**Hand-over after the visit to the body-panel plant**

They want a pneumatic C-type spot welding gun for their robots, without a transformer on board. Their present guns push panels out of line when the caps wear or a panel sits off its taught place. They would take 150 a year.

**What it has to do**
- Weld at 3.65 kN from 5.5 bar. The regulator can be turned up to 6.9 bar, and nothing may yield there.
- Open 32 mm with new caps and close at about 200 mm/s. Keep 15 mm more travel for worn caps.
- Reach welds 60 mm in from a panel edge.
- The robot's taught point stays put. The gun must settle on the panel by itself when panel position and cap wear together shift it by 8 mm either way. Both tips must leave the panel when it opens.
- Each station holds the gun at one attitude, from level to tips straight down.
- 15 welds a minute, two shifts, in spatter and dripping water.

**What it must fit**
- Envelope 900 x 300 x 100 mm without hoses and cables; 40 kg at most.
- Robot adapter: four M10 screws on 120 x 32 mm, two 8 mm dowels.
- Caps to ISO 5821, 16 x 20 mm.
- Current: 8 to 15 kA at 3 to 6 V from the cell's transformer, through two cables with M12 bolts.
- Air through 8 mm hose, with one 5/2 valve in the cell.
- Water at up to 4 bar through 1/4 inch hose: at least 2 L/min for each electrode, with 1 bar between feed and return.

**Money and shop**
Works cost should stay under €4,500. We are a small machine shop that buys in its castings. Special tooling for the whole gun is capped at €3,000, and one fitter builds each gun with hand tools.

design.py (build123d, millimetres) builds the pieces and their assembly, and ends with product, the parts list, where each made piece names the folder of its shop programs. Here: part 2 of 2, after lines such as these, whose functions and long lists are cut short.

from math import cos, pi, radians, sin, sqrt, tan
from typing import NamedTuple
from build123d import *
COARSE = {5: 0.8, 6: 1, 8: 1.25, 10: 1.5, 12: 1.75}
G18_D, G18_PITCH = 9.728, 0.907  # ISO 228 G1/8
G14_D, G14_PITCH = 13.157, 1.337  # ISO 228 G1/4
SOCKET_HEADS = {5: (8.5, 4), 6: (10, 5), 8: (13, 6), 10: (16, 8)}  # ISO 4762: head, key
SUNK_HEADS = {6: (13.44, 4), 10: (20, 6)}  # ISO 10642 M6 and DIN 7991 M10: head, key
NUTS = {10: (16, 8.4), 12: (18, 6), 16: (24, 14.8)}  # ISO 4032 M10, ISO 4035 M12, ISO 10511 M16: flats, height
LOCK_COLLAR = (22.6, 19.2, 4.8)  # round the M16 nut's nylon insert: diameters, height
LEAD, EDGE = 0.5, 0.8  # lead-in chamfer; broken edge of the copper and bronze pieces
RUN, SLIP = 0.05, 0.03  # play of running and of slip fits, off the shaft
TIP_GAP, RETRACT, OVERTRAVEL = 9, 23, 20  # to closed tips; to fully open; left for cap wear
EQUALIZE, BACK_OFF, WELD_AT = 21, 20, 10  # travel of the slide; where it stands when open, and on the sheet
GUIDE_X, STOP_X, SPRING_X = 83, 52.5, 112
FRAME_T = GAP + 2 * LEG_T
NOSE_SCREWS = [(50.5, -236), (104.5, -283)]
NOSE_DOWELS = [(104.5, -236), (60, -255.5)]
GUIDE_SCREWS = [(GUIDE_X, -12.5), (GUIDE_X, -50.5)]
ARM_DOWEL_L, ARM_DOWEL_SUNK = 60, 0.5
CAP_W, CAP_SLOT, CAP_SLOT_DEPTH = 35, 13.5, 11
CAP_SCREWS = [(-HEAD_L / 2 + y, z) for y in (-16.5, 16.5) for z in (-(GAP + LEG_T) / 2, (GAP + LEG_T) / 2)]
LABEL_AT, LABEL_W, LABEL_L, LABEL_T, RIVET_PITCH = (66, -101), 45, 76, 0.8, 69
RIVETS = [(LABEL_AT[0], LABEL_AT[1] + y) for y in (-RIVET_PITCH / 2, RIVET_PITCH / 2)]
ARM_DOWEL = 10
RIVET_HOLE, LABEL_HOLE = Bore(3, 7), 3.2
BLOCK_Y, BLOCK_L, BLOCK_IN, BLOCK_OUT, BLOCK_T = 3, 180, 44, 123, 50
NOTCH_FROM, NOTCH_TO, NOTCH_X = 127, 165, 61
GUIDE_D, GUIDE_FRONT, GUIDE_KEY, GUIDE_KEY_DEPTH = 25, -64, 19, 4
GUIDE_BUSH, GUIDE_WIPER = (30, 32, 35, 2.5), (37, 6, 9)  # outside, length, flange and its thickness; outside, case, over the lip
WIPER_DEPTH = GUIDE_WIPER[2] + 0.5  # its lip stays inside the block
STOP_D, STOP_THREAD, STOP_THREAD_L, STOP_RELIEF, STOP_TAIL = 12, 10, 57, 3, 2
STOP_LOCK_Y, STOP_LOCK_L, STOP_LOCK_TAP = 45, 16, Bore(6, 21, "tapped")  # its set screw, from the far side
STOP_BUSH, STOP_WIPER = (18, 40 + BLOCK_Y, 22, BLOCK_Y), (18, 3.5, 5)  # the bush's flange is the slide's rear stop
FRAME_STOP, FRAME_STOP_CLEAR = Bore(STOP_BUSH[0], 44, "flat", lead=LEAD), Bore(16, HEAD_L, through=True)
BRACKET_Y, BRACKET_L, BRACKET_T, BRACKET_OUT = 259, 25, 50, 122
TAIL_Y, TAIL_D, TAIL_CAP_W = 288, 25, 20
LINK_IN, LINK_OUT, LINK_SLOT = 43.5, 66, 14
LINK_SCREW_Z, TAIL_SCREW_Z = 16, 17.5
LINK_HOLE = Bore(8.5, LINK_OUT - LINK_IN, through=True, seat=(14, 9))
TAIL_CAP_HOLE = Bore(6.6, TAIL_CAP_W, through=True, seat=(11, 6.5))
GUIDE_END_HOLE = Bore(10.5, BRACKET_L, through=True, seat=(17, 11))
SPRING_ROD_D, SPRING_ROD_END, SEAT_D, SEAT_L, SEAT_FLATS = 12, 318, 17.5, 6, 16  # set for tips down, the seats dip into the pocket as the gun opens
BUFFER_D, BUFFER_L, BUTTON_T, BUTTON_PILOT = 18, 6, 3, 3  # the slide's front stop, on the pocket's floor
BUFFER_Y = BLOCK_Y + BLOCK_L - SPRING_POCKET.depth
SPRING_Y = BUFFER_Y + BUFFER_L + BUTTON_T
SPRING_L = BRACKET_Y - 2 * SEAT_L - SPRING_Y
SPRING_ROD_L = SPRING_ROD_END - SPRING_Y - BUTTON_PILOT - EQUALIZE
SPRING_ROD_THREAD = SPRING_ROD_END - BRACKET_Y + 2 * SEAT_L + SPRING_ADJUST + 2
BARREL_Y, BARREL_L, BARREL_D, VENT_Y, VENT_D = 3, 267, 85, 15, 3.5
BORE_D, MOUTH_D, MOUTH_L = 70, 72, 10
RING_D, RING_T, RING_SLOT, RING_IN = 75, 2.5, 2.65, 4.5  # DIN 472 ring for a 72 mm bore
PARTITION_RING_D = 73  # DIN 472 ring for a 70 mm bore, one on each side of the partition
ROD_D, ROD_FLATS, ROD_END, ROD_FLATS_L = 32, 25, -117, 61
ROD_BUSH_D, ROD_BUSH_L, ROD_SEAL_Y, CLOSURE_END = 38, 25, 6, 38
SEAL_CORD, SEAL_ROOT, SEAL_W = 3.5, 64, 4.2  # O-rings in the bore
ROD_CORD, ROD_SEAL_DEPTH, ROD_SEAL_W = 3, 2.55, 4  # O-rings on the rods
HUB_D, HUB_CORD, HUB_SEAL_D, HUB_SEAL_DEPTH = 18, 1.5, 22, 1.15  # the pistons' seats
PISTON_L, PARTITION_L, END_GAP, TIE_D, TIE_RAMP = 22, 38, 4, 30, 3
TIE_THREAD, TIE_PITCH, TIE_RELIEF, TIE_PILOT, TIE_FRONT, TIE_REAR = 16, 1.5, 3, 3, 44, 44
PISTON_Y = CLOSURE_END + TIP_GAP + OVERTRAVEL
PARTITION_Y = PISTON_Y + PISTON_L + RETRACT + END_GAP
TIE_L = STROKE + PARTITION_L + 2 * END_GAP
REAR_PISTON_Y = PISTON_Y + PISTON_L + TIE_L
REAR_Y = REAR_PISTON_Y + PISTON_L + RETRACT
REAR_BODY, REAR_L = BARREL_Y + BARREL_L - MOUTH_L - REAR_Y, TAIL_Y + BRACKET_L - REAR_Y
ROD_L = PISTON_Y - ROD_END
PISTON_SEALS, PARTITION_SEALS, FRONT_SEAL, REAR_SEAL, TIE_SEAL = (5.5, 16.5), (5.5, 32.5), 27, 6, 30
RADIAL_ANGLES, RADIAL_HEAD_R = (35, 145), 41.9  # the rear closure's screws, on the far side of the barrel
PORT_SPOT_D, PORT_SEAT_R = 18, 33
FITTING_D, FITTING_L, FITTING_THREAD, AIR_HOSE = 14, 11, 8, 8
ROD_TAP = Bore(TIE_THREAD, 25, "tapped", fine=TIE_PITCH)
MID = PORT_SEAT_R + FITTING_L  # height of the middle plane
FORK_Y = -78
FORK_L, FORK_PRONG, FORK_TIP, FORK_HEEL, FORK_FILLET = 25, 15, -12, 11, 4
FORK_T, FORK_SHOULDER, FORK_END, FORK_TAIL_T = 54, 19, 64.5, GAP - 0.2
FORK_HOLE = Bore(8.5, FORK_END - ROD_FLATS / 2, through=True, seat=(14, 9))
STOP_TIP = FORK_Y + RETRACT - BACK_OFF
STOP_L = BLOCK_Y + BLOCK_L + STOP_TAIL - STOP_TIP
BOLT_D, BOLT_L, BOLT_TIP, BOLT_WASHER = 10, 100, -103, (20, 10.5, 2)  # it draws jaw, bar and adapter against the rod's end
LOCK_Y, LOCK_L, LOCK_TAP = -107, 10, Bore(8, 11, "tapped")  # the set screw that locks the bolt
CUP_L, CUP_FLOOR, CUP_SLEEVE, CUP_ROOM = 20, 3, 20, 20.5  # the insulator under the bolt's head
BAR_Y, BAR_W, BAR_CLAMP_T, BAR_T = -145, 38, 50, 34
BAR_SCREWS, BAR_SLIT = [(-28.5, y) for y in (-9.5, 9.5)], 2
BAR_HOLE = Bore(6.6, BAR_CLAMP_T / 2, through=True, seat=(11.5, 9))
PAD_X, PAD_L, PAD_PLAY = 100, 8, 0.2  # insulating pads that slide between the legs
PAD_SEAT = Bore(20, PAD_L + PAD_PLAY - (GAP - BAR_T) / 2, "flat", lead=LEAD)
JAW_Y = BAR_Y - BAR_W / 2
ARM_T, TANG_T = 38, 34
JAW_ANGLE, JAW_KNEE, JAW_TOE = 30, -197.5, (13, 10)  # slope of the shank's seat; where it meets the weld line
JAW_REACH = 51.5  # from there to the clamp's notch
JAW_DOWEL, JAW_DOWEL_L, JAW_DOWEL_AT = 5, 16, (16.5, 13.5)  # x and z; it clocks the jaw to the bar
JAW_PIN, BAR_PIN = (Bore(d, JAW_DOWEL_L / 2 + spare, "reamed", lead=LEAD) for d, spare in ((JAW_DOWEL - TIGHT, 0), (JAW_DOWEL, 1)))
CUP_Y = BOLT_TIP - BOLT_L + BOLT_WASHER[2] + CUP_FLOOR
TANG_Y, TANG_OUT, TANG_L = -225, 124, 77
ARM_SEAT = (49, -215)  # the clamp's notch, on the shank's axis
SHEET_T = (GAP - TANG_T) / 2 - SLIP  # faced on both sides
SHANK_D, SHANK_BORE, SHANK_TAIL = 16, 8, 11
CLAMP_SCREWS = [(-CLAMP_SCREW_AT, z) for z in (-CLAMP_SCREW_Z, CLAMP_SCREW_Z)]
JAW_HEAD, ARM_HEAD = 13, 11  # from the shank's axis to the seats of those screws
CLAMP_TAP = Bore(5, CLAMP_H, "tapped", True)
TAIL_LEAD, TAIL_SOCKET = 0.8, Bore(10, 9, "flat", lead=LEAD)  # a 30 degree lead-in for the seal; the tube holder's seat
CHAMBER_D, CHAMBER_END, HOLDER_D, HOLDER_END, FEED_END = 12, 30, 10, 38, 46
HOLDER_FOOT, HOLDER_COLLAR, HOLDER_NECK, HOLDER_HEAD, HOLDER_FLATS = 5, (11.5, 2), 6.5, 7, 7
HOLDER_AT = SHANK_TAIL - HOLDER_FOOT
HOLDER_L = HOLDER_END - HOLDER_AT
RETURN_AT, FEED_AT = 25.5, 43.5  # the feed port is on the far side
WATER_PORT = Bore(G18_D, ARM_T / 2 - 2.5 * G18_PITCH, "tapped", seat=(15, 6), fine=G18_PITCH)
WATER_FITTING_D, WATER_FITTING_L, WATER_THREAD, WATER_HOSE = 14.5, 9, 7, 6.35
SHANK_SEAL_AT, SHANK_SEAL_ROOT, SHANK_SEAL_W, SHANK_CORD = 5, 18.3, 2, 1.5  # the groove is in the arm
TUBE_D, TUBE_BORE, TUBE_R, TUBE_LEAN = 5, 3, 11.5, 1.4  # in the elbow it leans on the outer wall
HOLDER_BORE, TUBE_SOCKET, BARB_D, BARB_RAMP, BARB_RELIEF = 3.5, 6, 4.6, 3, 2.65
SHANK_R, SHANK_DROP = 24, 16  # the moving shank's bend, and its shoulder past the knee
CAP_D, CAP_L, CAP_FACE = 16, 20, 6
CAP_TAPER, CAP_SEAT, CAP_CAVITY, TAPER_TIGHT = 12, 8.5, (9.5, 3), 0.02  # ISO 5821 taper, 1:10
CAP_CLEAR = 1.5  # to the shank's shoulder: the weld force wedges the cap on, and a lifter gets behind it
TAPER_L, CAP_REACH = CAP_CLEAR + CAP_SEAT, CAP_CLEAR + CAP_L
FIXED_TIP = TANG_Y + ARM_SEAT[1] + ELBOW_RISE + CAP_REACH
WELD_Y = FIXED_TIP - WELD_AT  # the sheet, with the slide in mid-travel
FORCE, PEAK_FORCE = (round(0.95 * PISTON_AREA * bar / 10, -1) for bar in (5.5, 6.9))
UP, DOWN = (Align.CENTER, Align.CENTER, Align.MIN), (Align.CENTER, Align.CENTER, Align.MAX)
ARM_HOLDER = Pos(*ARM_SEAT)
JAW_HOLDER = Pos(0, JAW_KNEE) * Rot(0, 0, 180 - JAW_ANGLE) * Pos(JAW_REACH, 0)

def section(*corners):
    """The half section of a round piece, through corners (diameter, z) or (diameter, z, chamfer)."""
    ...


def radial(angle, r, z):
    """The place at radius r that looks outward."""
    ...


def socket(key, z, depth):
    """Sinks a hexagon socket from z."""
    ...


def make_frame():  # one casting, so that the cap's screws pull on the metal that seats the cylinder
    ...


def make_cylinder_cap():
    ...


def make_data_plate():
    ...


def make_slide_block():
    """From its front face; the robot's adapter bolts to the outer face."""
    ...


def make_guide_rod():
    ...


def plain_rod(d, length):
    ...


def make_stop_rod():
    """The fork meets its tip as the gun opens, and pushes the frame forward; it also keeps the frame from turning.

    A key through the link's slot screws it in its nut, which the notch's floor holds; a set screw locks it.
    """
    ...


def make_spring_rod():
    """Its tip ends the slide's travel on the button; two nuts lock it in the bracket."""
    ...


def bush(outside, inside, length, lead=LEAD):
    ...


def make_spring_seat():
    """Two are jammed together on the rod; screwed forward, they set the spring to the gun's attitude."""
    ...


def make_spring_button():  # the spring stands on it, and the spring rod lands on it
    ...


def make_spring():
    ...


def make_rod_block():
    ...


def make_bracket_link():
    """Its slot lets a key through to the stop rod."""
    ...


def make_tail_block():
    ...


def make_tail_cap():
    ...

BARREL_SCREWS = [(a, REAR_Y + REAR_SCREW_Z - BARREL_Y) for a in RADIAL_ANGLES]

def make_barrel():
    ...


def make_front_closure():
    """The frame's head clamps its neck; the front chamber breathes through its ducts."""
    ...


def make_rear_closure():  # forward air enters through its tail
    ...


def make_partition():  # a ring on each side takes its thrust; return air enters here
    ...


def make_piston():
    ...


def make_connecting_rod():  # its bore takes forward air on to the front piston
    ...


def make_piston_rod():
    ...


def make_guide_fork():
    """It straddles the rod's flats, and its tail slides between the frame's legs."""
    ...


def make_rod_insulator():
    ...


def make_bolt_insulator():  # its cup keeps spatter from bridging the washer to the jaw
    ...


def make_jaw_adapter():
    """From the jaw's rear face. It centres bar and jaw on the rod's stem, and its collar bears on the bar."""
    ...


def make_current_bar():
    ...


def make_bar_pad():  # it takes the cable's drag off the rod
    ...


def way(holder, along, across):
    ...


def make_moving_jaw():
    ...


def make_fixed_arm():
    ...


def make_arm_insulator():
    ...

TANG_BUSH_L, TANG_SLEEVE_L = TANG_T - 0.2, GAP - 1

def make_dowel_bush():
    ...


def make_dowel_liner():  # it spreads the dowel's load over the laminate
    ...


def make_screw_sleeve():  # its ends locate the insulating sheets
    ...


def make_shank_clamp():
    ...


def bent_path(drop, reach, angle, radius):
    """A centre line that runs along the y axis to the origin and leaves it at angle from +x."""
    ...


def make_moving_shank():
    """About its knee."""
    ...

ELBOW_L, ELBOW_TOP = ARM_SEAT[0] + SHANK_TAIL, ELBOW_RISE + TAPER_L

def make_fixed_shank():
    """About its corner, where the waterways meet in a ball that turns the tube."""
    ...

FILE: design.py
def make_tube_holder():
    """Tube and holder are fitted to the shank on the bench, and go in with it.

    The tube is pushed past the barb, the knurled foot is pressed into the shank's tail, and the return passes the flats.
    The head slides into the arm's seat, and parts the feed from the return.
    """
    foot, head, barb = TAIL_SOCKET.d + RUN, HOLDER_D - 2 * RUN, TUBE_SOCKET - BARB_RELIEF
    collar, neck = HOLDER_COLLAR[0], HOLDER_FOOT + HOLDER_COLLAR[1]
    with BuildPart() as holder:
        revolve(section((TUBE_D + 0.2, 0), (foot, 0, LEAD), (foot, HOLDER_FOOT), (collar, HOLDER_FOOT), (collar, neck), (HOLDER_NECK, neck),
                        (HOLDER_NECK, HOLDER_L - HOLDER_HEAD), (head, HOLDER_L - HOLDER_HEAD), (head, HOLDER_L, 1.5), (HOLDER_BORE, HOLDER_L),
                        (HOLDER_BORE, TUBE_SOCKET), (TUBE_D, TUBE_SOCKET), (TUBE_D, barb), (BARB_D, barb), (BARB_D, BARB_RAMP)), Axis.Z)
        with Locations(*[(0, y * (HOLDER_FLATS + collar) / 2, 0) for y in (-1, 1)]):
            Box(collar, collar, neck, align=UP, mode=Mode.SUBTRACT)
    return holder.part


# Bought parts
TUBE_END, TUBE_PAST = HOLDER_AT + TUBE_SOCKET, 1  # in the holder, and beyond the shank's taper


def water_tube(path):
    with BuildPart() as tube:
        with BuildSketch(Plane(path @ 0, z_dir=path % 0)):
            Circle(TUBE_D / 2)
            Circle(TUBE_BORE / 2, mode=Mode.SUBTRACT)
        sweep(path=path)
    return tube.part


def make_jaw_tube():
    return water_tube(bent_path(-SHANK_DROP - TAPER_L - TUBE_PAST, JAW_REACH + TUBE_END, 180 - JAW_ANGLE, SHANK_R))


def make_arm_tube():
    corners = [(-TUBE_LEAN, ELBOW_TOP + TUBE_PAST), (-TUBE_LEAN, -TUBE_LEAN), (2 * TUBE_R, -TUBE_LEAN), (ARM_SEAT[0], 0), (ARM_SEAT[0] + TUBE_END, 0)]
    with BuildLine() as path:
        FilletPolyline(*corners, radius=TUBE_R)
    return water_tube(path.wire())


def flanged_bush(bore, outside, length, flange, t):
    d = outside + 0.04
    with BuildPart() as ring:
        revolve(section((bore, 0, LEAD), (flange, 0), (flange, t), (d, t), (d, length, LEAD), (bore, length, LEAD)), Axis.Z)
    return ring.part


def rod_wiper(bore, outside, case, height):
    d = outside + 0.1
    with BuildPart() as ring:
        revolve(section((bore, 0), (d, 0, 0.3), (d, case, 0.3), ((bore + outside) / 2, case), (bore + 1.5, height), (bore, height)), Axis.Z)
    return ring.part


def make_electrode_cap():
    mouth, (depth, point) = CAP_TAPER - TAPER_TIGHT, CAP_CAVITY
    dome = sqrt(CAP_D**2 - CAP_FACE**2) / 2
    with BuildPart() as cap:
        with BuildSketch(Plane.XZ):
            with BuildLine():
                Polyline((CAP_FACE / 2, CAP_L), (0, CAP_L), (0, 0), (CAP_D / 2, 0), (CAP_D / 2, CAP_L - dome))
                RadiusArc((CAP_D / 2, CAP_L - dome), (CAP_FACE / 2, CAP_L), -CAP_D / 2)
            make_face()
        revolve(axis=Axis.Z)
        revolve(section((0, 0), (mouth, 0), (mouth - depth / 10, depth), (0, depth + point)), Axis.Z, mode=Mode.SUBTRACT)
    return cap.part


def cap_screw(d, length):
    head, key = SOCKET_HEADS[d]
    with BuildPart() as screw:
        revolve(section((0, -length), (d, -length, 0.6), (d, 0), (head, 0), (head, d, d / 12), (0, d)), Axis.Z)
        socket(key, d, 0.55 * d)
    return screw.part


def sunk_screw(d, length):
    head, key = SUNK_HEADS[d]
    with BuildPart() as screw:
        revolve(section((0, -length), (d, -length, 0.6), (d, (d - head) / 2), (head, 0), (0, 0)), Axis.Z)
        socket(key, 0, 0.44 * d)
    return screw.part


def nut(d):
    flats, height = NUTS[d]
    corner = flats * 2 / sqrt(3)
    with BuildPart() as part:
        with BuildSketch():
            RegularPolygon(flats / 2, 6, major_radius=False, rotation=30)
        extrude(amount=height)
        rise = (corner - flats) * 0.4
        revolve(section((d, 0), (flats - 0.1, 0), (corner + 0.1, rise), (corner + 0.1, height - rise), (flats - 0.1, height), (d, height)), Axis.Z, mode=Mode.INTERSECT)
    return part.part


def make_piston_nut():
    (low, high, collar), height = LOCK_COLLAR, NUTS[TIE_THREAD][1]
    with BuildPart() as part:
        add(nut(TIE_THREAD))
        revolve(section((TIE_THREAD, height), (low, height), (high, height + collar), (TIE_THREAD, height + collar)), Axis.Z)
    return part.part


def set_screw(d, length):
    with BuildPart() as screw:
        revolve(section((0, -length), (d, -length, 0.6), (d, 0), (0, 0)), Axis.Z)
        socket(d / 2, 0, 3.5)
    return screw.part


def washer(outside, inside, t):
    with BuildPart() as ring:
        Cylinder(outside / 2, t, align=UP)
        Hole(inside / 2)
    return ring.part


def o_ring(bore, cord):
    with BuildPart() as ring:
        Torus((bore + cord) / 2, cord / 2)
    return ring.part


def retaining_ring(d):
    """DIN 472, as it lies in a groove of diameter d."""
    with BuildPart() as ring:
        with BuildSketch():
            Circle(d / 2)
            with Locations((0, 1.5)):
                Circle(d / 2 - 5.3, mode=Mode.SUBTRACT)
            with Locations((-9, d / 2 - 5.5), (9, d / 2 - 5.5)):
                Circle(4)
                Circle(1.5, mode=Mode.SUBTRACT)
            Rectangle(10.5, d, align=(Align.CENTER, Align.MIN), mode=Mode.SUBTRACT)
        extrude(amount=RING_T)
    return ring.part


def make_drive_rivet():
    with BuildPart() as rivet:
        Cylinder(2.6, 2.1, align=UP)
        fillet(rivet.edges().sort_by(Axis.Z)[-1], 2)
        Cylinder(RIVET_HOLE.d / 2 + 0.02, 6, align=DOWN)
    return rivet.part


def fitting(thread, length, d, height, hose):
    """A push-in fitting that takes 14 mm of hose."""
    floor, tip = height - 14, -length
    with BuildPart() as part:
        revolve(section((hose - 1, tip), (thread, tip, LEAD), (thread, 0), (d, 0), (d, height, 1), (hose, height, 0.3), (hose, floor), (hose - 1, floor)), Axis.Z)
    return part.part


def along(x, y, z=0):
    """Places a round piece along the gun."""
    return Pos(x, y, MID + z) * Rot(-90, 0, 0)


def at(x, y, z=0, normal=(0, 0, 1)):
    return Plane((x, y, MID + z), z_dir=normal).location


if __name__ == "__main__":
    X, Y, Z, NX, NY, NZ = (1, 0, 0), (0, 1, 0), (0, 0, 1), (-1, 0, 0), (0, -1, 0), (0, 0, -1)
    jaw, arm, knee, elbow = at(0, JAW_Y), at(0, TANG_Y), at(0, JAW_Y + JAW_KNEE), at(0, TANG_Y + ARM_SEAT[1])
    holders = [jaw * JAW_HOLDER, arm * ARM_HOLDER]
    tang = lambda p, length=TANG_BUSH_L: at(*p, -length / 2)
    lengthwise, block_end = Rot(0, 90, 0), BLOCK_Y + BLOCK_L
    seals = [*[PISTON_Y + z for z in PISTON_SEALS], *[REAR_PISTON_Y + z for z in PISTON_SEALS],
             *[PARTITION_Y + z for z in PARTITION_SEALS], FRONT_SEAL, REAR_Y + REAR_SEAL]
    guide_bush, wiper = flanged_bush(GUIDE_D, *GUIDE_BUSH), rod_wiper(GUIDE_D, *GUIDE_WIPER)
    m10_nut, m12_nut, m8x25, m6x25 = nut(STOP_THREAD), nut(SPRING_ROD_D), cap_screw(8, 25), cap_screw(6, 25)
    m8x40, m6x35, sunk6, sunk40, sunk65 = cap_screw(8, 40), cap_screw(6, 35), sunk_screw(6, 16), sunk_screw(10, 40), sunk_screw(10, 65)
    dowel10, rivet, ring, partition_ring = plain_rod(ARM_DOWEL, ARM_DOWEL_L), make_drive_rivet(), retaining_ring(RING_D), retaining_ring(PARTITION_RING_D)
    bore_seal, hub_seal, shank_seal = o_ring(BORE_D - 2 * SEAL_CORD, SEAL_CORD), o_ring(HUB_D, HUB_CORD), o_ring(SHANK_D, SHANK_CORD)
    air_fitting = fitting(G14_D, FITTING_THREAD, FITTING_D, FITTING_L, AIR_HOSE)
    water_fitting = fitting(G18_D, WATER_THREAD, WATER_FITTING_D, WATER_FITTING_L, WATER_HOSE)
    spring_seat, cap, m5x25 = make_spring_seat(), make_electrode_cap(), cap_screw(CLAMP_TAP.d, 25)
    piston, sheet, clamp, holder = make_piston(), make_arm_insulator(), make_shank_clamp(), make_tube_holder()
    dowel_bush, liner, screw_sleeve, pad = make_dowel_bush(), make_dowel_liner(), make_screw_sleeve(), make_bar_pad()
    port_z = ARM_T / 2 - WATER_PORT.seat[1]
    assembly = Compound(children=[
        at(0, BLOCK_Y) * make_slide_block(),  # Slide block-1
        *[at(GUIDE_X, y, 0, n) * guide_bush for y, n in ((BLOCK_Y + WIPER_DEPTH, Y), (block_end - WIPER_DEPTH, NY))],  # Guide bush
        *[at(GUIDE_X, y, 0, n) * wiper for y, n in ((BLOCK_Y + WIPER_DEPTH, NY), (block_end - WIPER_DEPTH, Y))],  # Rod wiper
        along(STOP_X, STOP_TIP) * make_stop_rod(),  # Stop rod-1
        along(STOP_X, BLOCK_Y + NOTCH_TO - NUTS[STOP_THREAD][1]) * m10_nut,  # Stop nut-1
        at(STOP_X, BLOCK_Y + STOP_LOCK_Y, -(STOP_D - RUN) / 2 - STOP_LOCK_L, NZ) * set_screw(STOP_LOCK_TAP.d, STOP_LOCK_L),  # Stop lock-1
        at(0, 0) * make_frame(),  # Frame-1
        at(STOP_X, BLOCK_Y, 0, NY) * flanged_bush(STOP_D, *STOP_BUSH),  # Stop bush-1
        at(STOP_X, STOP_WIPER[1] - FRAME_STOP.depth, 0, NY) * rod_wiper(STOP_D, *STOP_WIPER),  # Stop wiper-1
        along(GUIDE_X, GUIDE_FRONT) * make_guide_rod(),  # Guide rod-1
        *[at(*p, FRAME_T / 2) * sunk40 for p in GUIDE_SCREWS],  # Head screw
        at(*LABEL_AT, FRAME_T / 2) * make_data_plate(),  # Data plate-1
        *[at(*p, FRAME_T / 2 + LABEL_T) * rivet for p in RIVETS],  # Drive rivet
        at(0, 0) * make_cylinder_cap(),  # Cylinder cap-1
        *[at(CAP_SLOT_DEPTH - CAP_W, y, z, NX) * m8x40 for y, z in CAP_SCREWS],  # Cap screw
        along(0, BARREL_Y) * make_barrel(),  # Barrel-1
        along(0, 0) * make_front_closure(),  # Front closure-1
        along(0, CLOSURE_END - ROD_BUSH_L) * bush(ROD_BUSH_D + 0.04, ROD_D, ROD_BUSH_L),  # Rod bush-1
        along(0, ROD_SEAL_Y) * o_ring(ROD_D, ROD_CORD),  # Rod seal-1
        along(0, PARTITION_Y) * make_partition(),  # Partition-1
        along(0, PARTITION_Y + TIE_SEAL) * o_ring(TIE_D, ROD_CORD),  # Partition seal-1
        *[along(0, y) * partition_ring for y in (PARTITION_Y - RING_T, PARTITION_Y + PARTITION_L)],  # Partition ring
        along(0, REAR_Y) * make_rear_closure(),  # Rear closure-1
        *[along(0, y) * ring for y in (BARREL_Y + RING_IN, BARREL_Y + BARREL_L - RING_IN - RING_T)],  # Retaining ring
        *[along(0, BARREL_Y) * radial(a, RADIAL_HEAD_R, z) * sunk6 for a, z in BARREL_SCREWS],  # Barrel screw
        *[along(0, y) * bore_seal for y in seals],  # Bore seal
        along(0, REAR_Y + REAR_L) * air_fitting,  # Air fitting-1
        at(0, PARTITION_Y + PARTITION_L / 2, -PORT_SEAT_R, NZ) * air_fitting,  # Air fitting-2
        along(0, ROD_END) * make_piston_rod(),  # Piston rod-1
        *[along(0, y) * piston for y in (PISTON_Y, REAR_PISTON_Y)],  # Piston
        *[along(0, y + HUB_SEAL_DEPTH / 2) * hub_seal for y in (PISTON_Y, REAR_PISTON_Y)],  # Hub seal
        along(0, PISTON_Y + PISTON_L) * make_connecting_rod(),  # Connecting rod-1
        along(0, REAR_PISTON_Y + PISTON_L) * make_piston_nut(),  # Piston nut-1
        at(0, FORK_Y) * make_guide_fork(),  # Guide fork-1
        at(FORK_END - FORK_HOLE.seat[1], FORK_Y - FORK_L / 2, 0, X) * cap_screw(8, 55),  # Fork screw-1
        at(0, BRACKET_Y) * make_rod_block(),  # Rod block-1
        at(0, BRACKET_Y) * make_bracket_link(),  # Bracket link-1
        at(0, TAIL_Y) * make_tail_block(),  # Tail block-1
        at(0, TAIL_Y) * make_tail_cap(),  # Tail cap-1
        *[at(LINK_IN + LINK_HOLE.seat[1], BRACKET_Y + BRACKET_L / 2, z, NX) * m8x25 for z in (-LINK_SCREW_Z, LINK_SCREW_Z)],  # Link screw
        *[at(LINK_OUT - LINK_HOLE.seat[1], TAIL_Y + BRACKET_L / 2, z, X) * m8x25 for z in (-LINK_SCREW_Z, LINK_SCREW_Z)],  # Link screw
        *[at(TAIL_CAP_HOLE.seat[1] - TAIL_CAP_W, TAIL_Y + BRACKET_L / 2, z, NX) * m6x25 for z in (-TAIL_SCREW_Z, TAIL_SCREW_Z)],  # Tail screw
        along(GUIDE_X, BRACKET_Y + BRACKET_L - GUIDE_END_HOLE.seat[1]) * cap_screw(10, 30),  # Guide screw-1
        along(SPRING_X, SPRING_ROD_END - SPRING_ROD_L) * make_spring_rod(),  # Spring rod-1
        *[along(SPRING_X, BRACKET_Y - n * SEAT_L) * spring_seat for n in (2, 1)],  # Spring seat
        *[along(SPRING_X, BRACKET_Y + BRACKET_L + z) * m12_nut for z in (0, NUTS[SPRING_ROD_D][1])],  # Spring nut
        along(SPRING_X, SPRING_Y) * make_spring(),  # Spring-1
        along(SPRING_X, BUFFER_Y + BUFFER_L) * make_spring_button(),  # Spring button-1
        along(SPRING_X, BUFFER_Y) * plain_rod(BUFFER_D, BUFFER_L),  # Buffer-1
        along(0, ROD_END) * make_rod_insulator(),  # Rod insulator-1
        along(0, JAW_Y) * make_jaw_adapter(),  # Jaw adapter-1
        along(JAW_DOWEL_AT[0], JAW_Y - JAW_PIN.depth, JAW_DOWEL_AT[1]) * plain_rod(JAW_DOWEL, JAW_DOWEL_L),  # Jaw dowel-1
        at(0, CUP_Y, 0, NY) * make_bolt_insulator(),  # Bolt insulator-1
        at(0, CUP_Y - CUP_FLOOR, 0, NY) * washer(*BOLT_WASHER),  # Bolt washer-1
        at(0, BOLT_TIP - BOLT_L, 0, NY) * cap_screw(BOLT_D, BOLT_L),  # Jaw bolt-1
        at(0, LOCK_Y, BOLT_D / 2 + LOCK_L) * set_screw(LOCK_TAP.d, LOCK_L),  # Bolt lock-1
        at(0, BAR_Y) * make_current_bar(),  # Current bar-1
        *[at(x, BAR_Y + y, BAR_CLAMP_T / 2 - BAR_HOLE.seat[1]) * m6x35 for x, y in BAR_SCREWS],  # Bar screw
        *[at(PAD_X, BAR_Y, side * (BAR_T / 2 - PAD_SEAT.depth), (0, 0, side)) * pad for side in (1, -1)],  # Bar pad
        jaw * make_moving_jaw(),  # Moving jaw-1
        knee * make_moving_shank(),  # Moving shank-1
        knee * make_jaw_tube(),  # Jaw tube-1
        at(0, JAW_Y + JAW_KNEE - SHANK_DROP - CAP_CLEAR, 0, NY) * cap,  # Electrode cap-1
        arm * make_fixed_arm(),  # Fixed arm-1
        *[at(0, TANG_Y, z) * sheet for z in (TANG_T / 2, -TANG_T / 2 - SHEET_T)],  # Arm insulator
        *[tang(p) * dowel_bush for p in NOSE_DOWELS],  # Dowel bush
        *[tang(p) * liner for p in NOSE_DOWELS],  # Dowel liner
        *[tang(p, TANG_SLEEVE_L) * screw_sleeve for p in NOSE_SCREWS],  # Screw sleeve
        *[at(*p, FRAME_T / 2 - ARM_DOWEL_SUNK - ARM_DOWEL_L) * dowel10 for p in NOSE_DOWELS],  # Arm dowel
        *[at(*p, FRAME_T / 2) * sunk65 for p in NOSE_SCREWS],  # Arm screw
        elbow * make_fixed_shank(),  # Fixed shank-1
        elbow * make_arm_tube(),  # Arm tube-1
        along(0, FIXED_TIP - CAP_L) * cap,  # Electrode cap-2
        *[h * clamp for h in holders],  # Shank clamp
        *[h * Pos(u, -head, z) * Rot(90, 0, 0) * m5x25 for h, head in zip(holders, (JAW_HEAD, ARM_HEAD)) for u, z in CLAMP_SCREWS],  # Clamp screw
        *[h * Pos(SHANK_SEAL_AT, 0) * lengthwise * shank_seal for h in holders],  # Shank seal
        *[h * Pos(HOLDER_AT, 0) * lengthwise * holder for h in holders],  # Tube holder
        *[h * Pos(FEED_AT, 0, -port_z) * Rot(180, 0, 0) * water_fitting for h in holders],  # Feed fitting
        holders[0] * Pos(RETURN_AT, 0, -port_z) * Rot(180, 0, 0) * water_fitting,  # Return fitting-1
        holders[1] * Pos(RETURN_AT, 0, port_z) * water_fitting,  # Return fitting-2
    ])

    def copies(name, *numbers):
        return [f"{name}-{n}" for n in numbers or (1,)]

    def made(name, material, finish, **more):
        return {name: {"folder": name.lower().replace(" ", "_"), "material": material, "finish": finish, **more}}

    def thread(male, d, pitch, start, end):
        return {"male": male, "d": d, "pitch": pitch, "from": list(start), "to": list(end)}

    def bought(name, material, finish, **more):
        return {"bought": name, "material": material, "finish": finish, **more}

    def axial(male, d, pitch, start, end):
        return thread(male, d, pitch, (0, 0, start), (0, 0, end))

    def put(names, side, travel, **more):
        return {"put": [names] if isinstance(names, str) else names, "from": list(side), "travel": travel, **more}

    def first(name):
        return {"put": [name]}

    def spot(place, x=0, y=0, z=0):
        return [round(v, 2) for v in (place * Pos(x, y, z)).position]

    def ports(n, holder_place):
        """The steps that fit an arm's seal and water fittings."""
        return [put(f"Shank seal-{n}", way(holder_place, -1, 0), 42), put(f"Feed fitting-{n}", NZ, 18), put(f"Return fitting-{n}", Z if n == 2 else NZ, 18)]

    def electrode(n, holder_place, shank, tube, tip_side):
        """The steps that fit a shank with its tube, and its cap."""
        return [{"group": f"shank {n}", "steps": [first(shank), {"put": [tube], "in_place": "threaded"}, put(f"Tube holder-{n}", way(holder_place, 1, 0), 12)]},
                put(f"@shank {n}", way(holder_place, -1, 0), 72), put(f"Shank clamp-{n}", way(holder_place, 0, 1), 20),
                put(copies("Clamp screw", 2 * n - 1, 2 * n), way(holder_place, 0, -1), 60), put(f"Electrode cap-{n}", tip_side, 12)]

    BRONZE, DARK, LAMINATE = "brass", "blackened steel", "#38323a plastic"
    product = {
        "name": "Pneumatic C-type spot welding gun",
        "yearly": 150,
        "part_of": "spot welding robot",
        "stands": False,
        "mounted": ["Slide block-1"],
        "pieces": {
            **made("Slide block", "aluminium 6061-T6", "aluminium"),
            **made("Stop rod", "alloy steel 42CrMo4", DARK, threads=[axial(True, STOP_THREAD, COARSE[STOP_THREAD], STOP_L - STOP_THREAD_L, STOP_L)]),
            **made("Frame", "brass CC754S", BRONZE),
            **made("Cylinder cap", "brass C360", BRONZE),
            **made("Data plate", "aluminium 5052-H32", "aluminium"),
            **made("Guide rod", "hardened shaft steel", "chrome"),
            **made("Barrel", "structural steel S355", "steel"),
            **made("Front closure", "steel C45", DARK),
            **made("Rear closure", "steel C45", DARK),
            **made("Partition", "phosphor bronze", "bronze"),
            **made("Piston", "aluminium 6061-T6", "aluminium"),
            **made("Piston rod", "hardened shaft steel", "chrome", threads=[axial(False, TIE_THREAD, TIE_PITCH, ROD_L - TIE_PILOT - 1, ROD_L - ROD_TAP.depth)]),
            **made("Connecting rod", "alloy steel 42CrMo4", "chrome", threads=[
                axial(True, TIE_THREAD, TIE_PITCH, -TIE_FRONT, -PISTON_L - TIE_PILOT - TIE_RELIEF), axial(True, TIE_THREAD, TIE_PITCH, TIE_L + PISTON_L, TIE_L + TIE_REAR)]),
            **made("Guide fork", "steel C45", DARK),
            **made("Rod block", "mild steel S235", DARK, threads=[thread(False, SPRING_ROD_D, COARSE[SPRING_ROD_D], (SPRING_X, 0, 0), (SPRING_X, BRACKET_L, 0))]),
            **made("Bracket link", "mild steel S235", DARK),
            **made("Tail block", "mild steel S235", DARK),
            **made("Tail cap", "mild steel S235", DARK),

            **made("Spring rod", "steel C45", DARK, threads=[axial(True, SPRING_ROD_D, COARSE[SPRING_ROD_D], SPRING_ROD_L - SPRING_ROD_THREAD, SPRING_ROD_L)]),
            **made("Spring seat", "free-cutting steel 11SMnPb30", DARK, threads=[axial(False, SPRING_ROD_D, COARSE[SPRING_ROD_D], 0, SEAT_L)]),
            **made("Spring", "spring steel", DARK),
            **made("Spring button", "steel C45", DARK),
            **made("Rod insulator", "phenolic laminate", LAMINATE),
            **made("Bolt insulator", "phenolic laminate", LAMINATE),
            **made("Jaw adapter", "copper", "copper"),
            **made("Current bar", "copper", "copper"),
            **made("Bar pad", "phenolic laminate", LAMINATE),
            **made("Moving jaw", "copper", "copper"),
            **made("Moving shank", "copper", "copper"),
            **made("Fixed arm", "copper", "copper"),
            **made("Fixed shank", "copper", "copper"),
            **made("Arm insulator", "phenolic laminate", LAMINATE),
            **made("Dowel bush", "phenolic laminate", LAMINATE),
            **made("Dowel liner", "steel C45", DARK),
            **made("Screw sleeve", "phenolic laminate", LAMINATE),
            **made("Shank clamp", "brass C360", BRONZE),
            **made("Tube holder", "brass C360", "brass"),
            "Guide bush": bought("flanged sintered bronze bush 25 x 30 x 32, flange 35 x 2.5", "sintered bronze", "bronze"),
            "Rod bush": bought("sintered bronze bush 32 x 38 x 25", "sintered bronze", "bronze"),
            "Rod wiper": bought("steel-cased rod wiper 25 x 37 x 6/9, NBR", "rubber NBR", "black rubber"),
            "Stop bush": bought("self-lubricating flanged bush, bronze with graphite plugs, 12 x 18 x 43, flange 22 x 3", "phosphor bronze", "bronze"),
            "Stop wiper": bought("steel-cased rod wiper 12 x 18 x 3.5/5, NBR", "rubber NBR", "black rubber"),
            "Buffer": bought("polyurethane buffer 18 x 6, 95 Shore A", "TPU", "#c8781e plastic"),
            "Stop nut": {"bought": "ISO4032 M10", "finish": DARK},
            "Stop lock": {"bought": "ISO4026 M6x16", "finish": DARK},
            "Spring nut": {"bought": "ISO4035 M12"},
            "Piston nut": {"bought": "ISO10511 M16x1.5", "material": "stainless steel 304", "finish": "stainless steel"},
            "Jaw dowel": {"bought": "ISO2338 5x16"},
            "Jaw bolt": {"bought": "ISO4762 M10x100", "finish": DARK},
            "Bolt washer": {"bought": "ISO7089 M10"},
            "Bolt lock": bought("M8x10 socket set screw with a brass tip", "bolt steel 23MnB4", DARK, threads=[axial(True, LOCK_TAP.d, LOCK_TAP.pitch, 0, -LOCK_L)]),
            "Arm dowel": bought("ISO 8734 10x60 hardened dowel pin", "bearing steel 100Cr6", "steel"),
            "Head screw": bought("DIN 7991 M10x40 countersunk socket screw", "bolt steel 23MnB4", DARK, threads=[axial(True, 10, COARSE[10], -5, -40)]),
            "Arm screw": bought("DIN 7991 M10x65 countersunk socket screw", "bolt steel 23MnB4", DARK, threads=[axial(True, 10, COARSE[10], -39, -65)]),
            "Barrel screw": {"bought": "ISO10642 M6x16"},
            "Cap screw": {"bought": "ISO4762 M8x40", "finish": DARK},
            "Fork screw": {"bought": "ISO4762 M8x55", "finish": DARK},
            "Link screw": {"bought": "ISO4762 M8x25", "finish": DARK},
            "Tail screw": {"bought": "ISO4762 M6x25", "finish": DARK},
            "Guide screw": {"bought": "ISO4762 M10x30", "finish": DARK},
            "Bar screw": {"bought": "ISO4762 M6x35", "finish": DARK},
            "Clamp screw": {"bought": "ISO4762 M5x25", "finish": DARK},
            "Drive rivet": bought("ISO 8746 3x6 grooved pin with round head", "cold-heading steel C10C", "zinc steel"),
            "Retaining ring": bought("DIN 472 72x2.5 circlip", "spring steel", DARK, flexible=True),
            "Partition ring": bought("DIN 472 70x2.5 circlip", "spring steel", DARK, flexible=True),
            "Bore seal": {"bought": "ORING 63x3.5", "material": "rubber NBR"},
            "Rod seal": {"bought": "ORING 32x3", "material": "rubber NBR"},
            "Partition seal": {"bought": "ORING 30x3", "material": "rubber NBR"},
            "Hub seal": {"bought": "ORING 18x1.5", "material": "rubber NBR"},
            "Shank seal": {"bought": "ORING 16x1.5", "material": "rubber EPDM"},
            "Air fitting": bought("push-in air fitting, R1/4 taper thread with sealant, for 8 mm hose, 16 bar", "brass CW617N", "brass", threads=[axial(True, G14_D, G14_PITCH, 0, -FITTING_THREAD)]),
            "Feed fitting": bought("push-in water fitting, R1/8 taper thread with sealant, for 1/4 inch hose, blue collar", "brass CW617N", "#2456c0 plastic", threads=[axial(True, G18_D, G18_PITCH, 0, -WATER_THREAD)]),
            "Return fitting": bought("push-in water fitting, R1/8 taper thread with sealant, for 1/4 inch hose, red collar", "brass CW617N", "#d8303c plastic", threads=[axial(True, G18_D, G18_PITCH, 0, -WATER_THREAD)]),
            "Jaw tube": bought("polyether polyurethane water tube 5 x 3, 88 long", "TPU", "white plastic", flexible=True),
            "Arm tube": bought("polyether polyurethane water tube 5 x 3, 80 long", "TPU", "white plastic", flexible=True),
            "Electrode cap": bought("ISO 5821 F1-16-20 female electrode cap, CuCrZr", "copper", "copper"),
        },
        "bodies": {
            "mount": ["Slide block-1", "Stop rod-1", *copies("Guide bush", 1, 2), *copies("Rod wiper", 1, 2), "Stop nut-1", "Stop lock-1", "Spring-1", "Spring button-1", "Buffer-1"],
            "frame": [
                "Frame-1", "Stop bush-1", "Stop wiper-1", "Guide rod-1", *copies("Head screw", 1, 2),
                "Data plate-1", *copies("Drive rivet", 1, 2), "Cylinder cap-1", *copies("Cap screw", 1, 2, 3, 4),
                "Barrel-1", "Front closure-1", "Rod bush-1", "Rod seal-1", "Partition-1", "Partition seal-1", "Rear closure-1",
                *copies("Retaining ring", 1, 2), *copies("Partition ring", 1, 2), *copies("Barrel screw", 1, 2), *copies("Bore seal", 5, 6, 7, 8), *copies("Air fitting", 1, 2),
                "Rod block-1", "Bracket link-1", "Tail block-1", "Tail cap-1", *copies("Link screw", 1, 2, 3, 4), *copies("Tail screw", 1, 2), "Guide screw-1",
                "Spring rod-1", *copies("Spring seat", 1, 2), *copies("Spring nut", 1, 2),
                "Fixed arm-1", *[c for name in ("Arm insulator", "Dowel bush", "Dowel liner", "Screw sleeve", "Arm dowel", "Arm screw") for c in copies(name, 1, 2)],
                "Fixed shank-1", "Arm tube-1", "Electrode cap-2", *copies("Clamp screw", 3, 4),
                *[f"{name}-2" for name in ("Shank clamp", "Shank seal", "Tube holder", "Feed fitting", "Return fitting")]],
            "ram": [
                "Piston rod-1", *copies("Piston", 1, 2), *copies("Hub seal", 1, 2), *copies("Bore seal", 1, 2, 3, 4), "Connecting rod-1", "Piston nut-1",
                "Guide fork-1", "Fork screw-1", "Rod insulator-1", "Jaw adapter-1", "Jaw dowel-1", "Bolt insulator-1", "Bolt washer-1", "Jaw bolt-1", "Bolt lock-1",
                "Current bar-1", *copies("Bar screw", 1, 2), *copies("Bar pad", 1, 2), "Moving jaw-1", "Moving shank-1", "Jaw tube-1", "Electrode cap-1", *copies("Clamp screw", 1, 2),
                *[f"{name}-1" for name in ("Shank clamp", "Shank seal", "Tube holder", "Feed fitting", "Return fitting")]],
        },
        # The jaw bolt takes 22 N m, or 11 kN: five times the return force, and under 50 MPa on the insulators
        # The shank clamps' screws take 5 N m
        "joins": [
            *[[c, "Slide block-1", "press"] for c in copies("Guide bush", 1, 2) + copies("Rod wiper", 1, 2)],
            *[[c, "Frame-1", "press"] for c in copies("Drive rivet", 1, 2) + copies("Arm dowel", 1, 2) + ["Stop bush-1", "Stop wiper-1"]],
            *[[c, "Fixed arm-1", "press"] for c in copies("Dowel bush", 1, 2) + copies("Screw sleeve", 1, 2)],
            *[[c, "Current bar-1", "press"] for c in copies("Bar pad", 1, 2)],
            *[[c, "Barrel-1", "snap"] for c in copies("Retaining ring", 1, 2) + copies("Partition ring", 1, 2)],
            ["Rod bush-1", "Front closure-1", "press"], ["Jaw dowel-1", "Moving jaw-1", "press"],
            ["Tube holder-1", "Moving shank-1", "press"], ["Tube holder-2", "Fixed shank-1", "press"],
            ["Jaw tube-1", "Tube holder-1", "press"], ["Arm tube-1", "Tube holder-2", "press"],  # pushed past a barb
            ["Electrode cap-1", "Moving shank-1", "press"], ["Electrode cap-2", "Fixed shank-1", "press"],  # self-holding tapers that twist off
            ["Cylinder cap-1", "Front closure-1", "clamp"], ["Tail cap-1", "Rear closure-1", "clamp"], ["Current bar-1", "Jaw adapter-1", "clamp"],
            ["Moving jaw-1", "Moving shank-1", "clamp"], ["Fixed arm-1", "Fixed shank-1", "clamp"],
        ],
        "joints": [
            {"name": "equalizer", "type": "slide", "on": "mount", "moves": "frame", "at": [GUIDE_X, BLOCK_Y + BLOCK_L / 2, MID], "axis": NY, "range": [0, EQUALIZE]},
            # New caps meet at the range's end; the pistons have 20 mm more, which worn caps use
            {"name": "stroke", "type": "slide", "on": "frame", "moves": "ram", "at": [0, CLOSURE_END - ROD_BUSH_L / 2, MID], "axis": NY, "range": [-RETRACT, TIP_GAP]},
        ],
        "stops": [
            {"joint": "equalizer", "at": 0, "between": ["Stop bush-1", "Slide block-1"]},
            {"joint": "equalizer", "at": EQUALIZE, "between": ["Spring rod-1", "Spring button-1"]},
            {"joint": "stroke", "at": -RETRACT, "between": ["Piston-2", "Rear closure-1"]},
            {"joint": "stroke", "at": TIP_GAP, "between": ["Electrode cap-1", "Electrode cap-2"]},
        ],
        # The spring (6.5 N/mm) draws the frame back until the fixed cap meets the sheet, and is set for the attitude of the job; 325 N slide.
        #   level, as drawn: 195 N on the sheet's line, against 100 N of friction
        #   tips down: seats 50 mm forward, 455 N at the rear stop and 520 N on the sheet's line; between the two, by the sine of the tilt
        #   tips more than 15 degrees up are not permitted: the weight would lie on the sheet
        "followers": [{"joint": "equalizer", "between": ["Guide fork-1", "Stop rod-1"], "toward": -1}],
        "springs": [{"copy": "Spring-1", "from": ["mount", [SPRING_X, SPRING_Y, MID]], "to": ["frame", [SPRING_X, SPRING_Y + SPRING_L, MID]]}],
        "drives": [{"joint": "stroke", "by": ["Barrel-1", "Piston rod-1"], "rated": FORCE, "peak": PEAK_FORCE, "speed": 200}],
        # The robot teaches the sheet's line, which is fixed to the block; the slide floats 10 mm each way from there
        "tools": [{"on": "Slide block-1", "at": [0, WELD_Y, MID], "payload_kg": 0}],
        # Supplies, all from the cell; the gun itself carries no cable, valve, board or sensor:
        #   weld current, 8 to 15 kA at 3 to 6 V from a remote transformer, to the bar's lug and the arm's M12 terminal
        #   air, 5.5 bar from a 5/2 valve, both ways: forward at the tail (Air fitting-1), return at the partition (Air fitting-2)
        #   water, 2.7 L/min for each electrode at 0.7 bar difference, in at the blue collars and out at the red ones
        #   the cell's emergency stop blocks the current and dumps the air
        "cables": [],
        "order": [
            first("Slide block-1"), put("Guide bush-1", NY, 45), put("Guide bush-2", Y, 45), put("Rod wiper-1", NY, 10), put("Rod wiper-2", Y, 10),
            put("Stop nut-1", NX, 25), put("Stop rod-1", NY, 200), put("Stop lock-1", NZ, 25), put("Buffer-1", Y, 142), put("Spring button-1", Y, 136),
            {"group": "frame", "steps": [
                first("Frame-1"), put("Stop wiper-1", Y, 50), put("Stop bush-1", Y, 45), put("Guide rod-1", Y, 70),
                put(copies("Head screw", 1, 2), Z, 45), put("Data plate-1", Z, 5), put(copies("Drive rivet", 1, 2), Z, 10)]},
            put("@frame", NY, 340),
            {"group": "cylinder", "steps": [
                first("Barrel-1"), put("Partition ring-1", NY, 120),
                {"group": "partition", "steps": [first("Partition-1"), put("Partition seal-1", Y, 12), put("Bore seal-5", NY, 10), put("Bore seal-6", Y, 10)]},
                put("@partition", Y, 160), put("Partition ring-2", Y, 120), put("Air fitting-2", NZ, 20),
                {"group": "stack", "steps": [
                    first("Connecting rod-1"),
                    {"group": "front piston", "steps": [first("Piston-1"), put("Bore seal-1", NY, 10), put("Bore seal-2", Y, 10)]},
                    put("@front piston", NY, 50), put("Hub seal-1", NY, 25), put("Piston rod-1", NY, 25)]},
                put("@stack", NY, 235), put("Hub seal-2", Y, 90),
                {"group": "rear piston", "steps": [first("Piston-2"), put("Bore seal-3", NY, 10), put("Bore seal-4", Y, 10)]},
                put("@rear piston", Y, 90), put("Piston nut-1", Y, 65),
                {"group": "tail", "steps": [first("Rear closure-1"), put("Bore seal-8", NY, 10), put("Air fitting-1", Y, 12)]},
                put("@tail", Y, 42), put("Retaining ring-2", Y, 65),
                *[put(f"Barrel screw-{n}", (cos(radians(a)), 0, -sin(radians(a))), 20) for n, (a, z) in enumerate(BARREL_SCREWS, 1)],
                {"group": "nose", "steps": [first("Front closure-1"), put("Rod seal-1", Y, 36), put("Rod bush-1", Y, 30), put("Bore seal-7", Y, 15)]},
                put("@nose", NY, 180), put("Retaining ring-1", NY, 150), put("Guide fork-1", X, 32), put("Fork screw-1", X, 68)]},
            put("@cylinder", NX, 110), put("Cylinder cap-1", NX, 45), put(copies("Cap screw", 1, 2, 3, 4), NX, 55),
            put("Spring-1", Y, 215),
            {"group": "bracket", "steps": [
                first("Rod block-1"), put("Bracket link-1", NX, 10), put(copies("Link screw", 1, 2), NX, 38), put("Tail block-1", NX, 10), put(copies("Link screw", 3, 4), X, 38),
                {"group": "spring rod", "steps": [first("Spring rod-1"), put("Spring seat-1", Y, 75), put("Spring seat-2", Y, 70)]},
                put("@spring rod", NY, 65), put("Spring nut-1", Y, 38), put("Spring nut-2", Y, 34)]},
            put("@bracket", Y, 245), put("Guide screw-1", Y, 45), put("Tail cap-1", NX, 20), put(copies("Tail screw", 1, 2), NX, 35),
            {"group": "jaw", "steps": [
                first("Moving jaw-1"), *ports(1, JAW_HOLDER), put("Jaw dowel-1", Y, 12), put("Current bar-1", Y, 12), put("Jaw adapter-1", Y, 50),
                put(copies("Bar screw", 1, 2), Z, 48), put("Bar pad-1", Z, 10), put("Bar pad-2", NZ, 10), put("Rod insulator-1", Y, 28), put("Bolt insulator-1", NY, 48)]},
            put("@jaw", NY, 210), put("Bolt washer-1", NY, 25), put("Jaw bolt-1", NY, 122), put("Bolt lock-1", Z, 12),
            *electrode(1, JAW_HOLDER, "Moving shank-1", "Jaw tube-1", NY),
            {"group": "arm", "steps": [
                first("Fixed arm-1"), put(copies("Dowel bush", 1, 2) + copies("Screw sleeve", 1, 2), Z, 40), put(copies("Dowel liner", 1, 2), Z, 40),
                put("Arm insulator-1", Z, 6), put("Arm insulator-2", NZ, 6), *ports(2, ARM_HOLDER), *electrode(2, ARM_HOLDER, "Fixed shank-1", "Arm tube-1", Y)]},
            put("@arm", NY, 80), put(copies("Arm dowel", 1, 2), Z, 65), put(copies("Arm screw", 1, 2), Z, 70),
        ],
        "show": [{"move": {"stroke": -RETRACT}, "seconds": 1.2}, {"move": {"stroke": TIP_GAP}, "seconds": 1}, {"move": {"stroke": TIP_GAP}, "seconds": 0.6},
                 {"move": {"stroke": -RETRACT}, "seconds": 1}, {"move": {"stroke": TIP_GAP}, "seconds": 1}, {"move": {"stroke": 0}, "seconds": 1.2}],
        "spec": {
            "grams": 34900,
            "size": [800, 270, None],
            "mates": [["Rear closure-1", "G1/4"], ["Partition-1", "G1/4"], ["Fixed arm-1", "M12"], ["Slide block-1", "M10"]],
            "work": [{"drive": "stroke", "by": "fluid", "out": "stroke", "travel": RETRACT + TIP_GAP, "newtons": 3300, "rated": FORCE}],
            "loads": [{"on": "Electrode cap-2", "newtons": FORCE, "way": NY, "at": [0, FIXED_TIP, MID]},
                      {"on": "Electrode cap-1", "newtons": FORCE, "way": Y, "at": [0, FIXED_TIP + TIP_GAP, MID]}, {"in": "Barrel-1", "bar": 6.9}],
            "flows": [
                {"of": "air", "bar": 6.9, "in": spot(at(0, REAR_Y + REAR_L + 5)), "out": spot(at(25, PARTITION_Y - 10)), "bore": 6},
                {"of": "air", "bar": 6.9, "in": spot(at(0, PARTITION_Y + PARTITION_L / 2, -PORT_SEAT_R - 5)), "out": spot(at(25, REAR_PISTON_Y - 5)), "bore": 6},
                *[{"of": "water", "bar": 4, "in": spot(h, FEED_AT, 0, -ARM_T / 2), "out": spot(h, RETURN_AT, 0, side * ARM_T / 2)} for h, side in zip(holders, (-1, 1))],
            ],
        },
    }
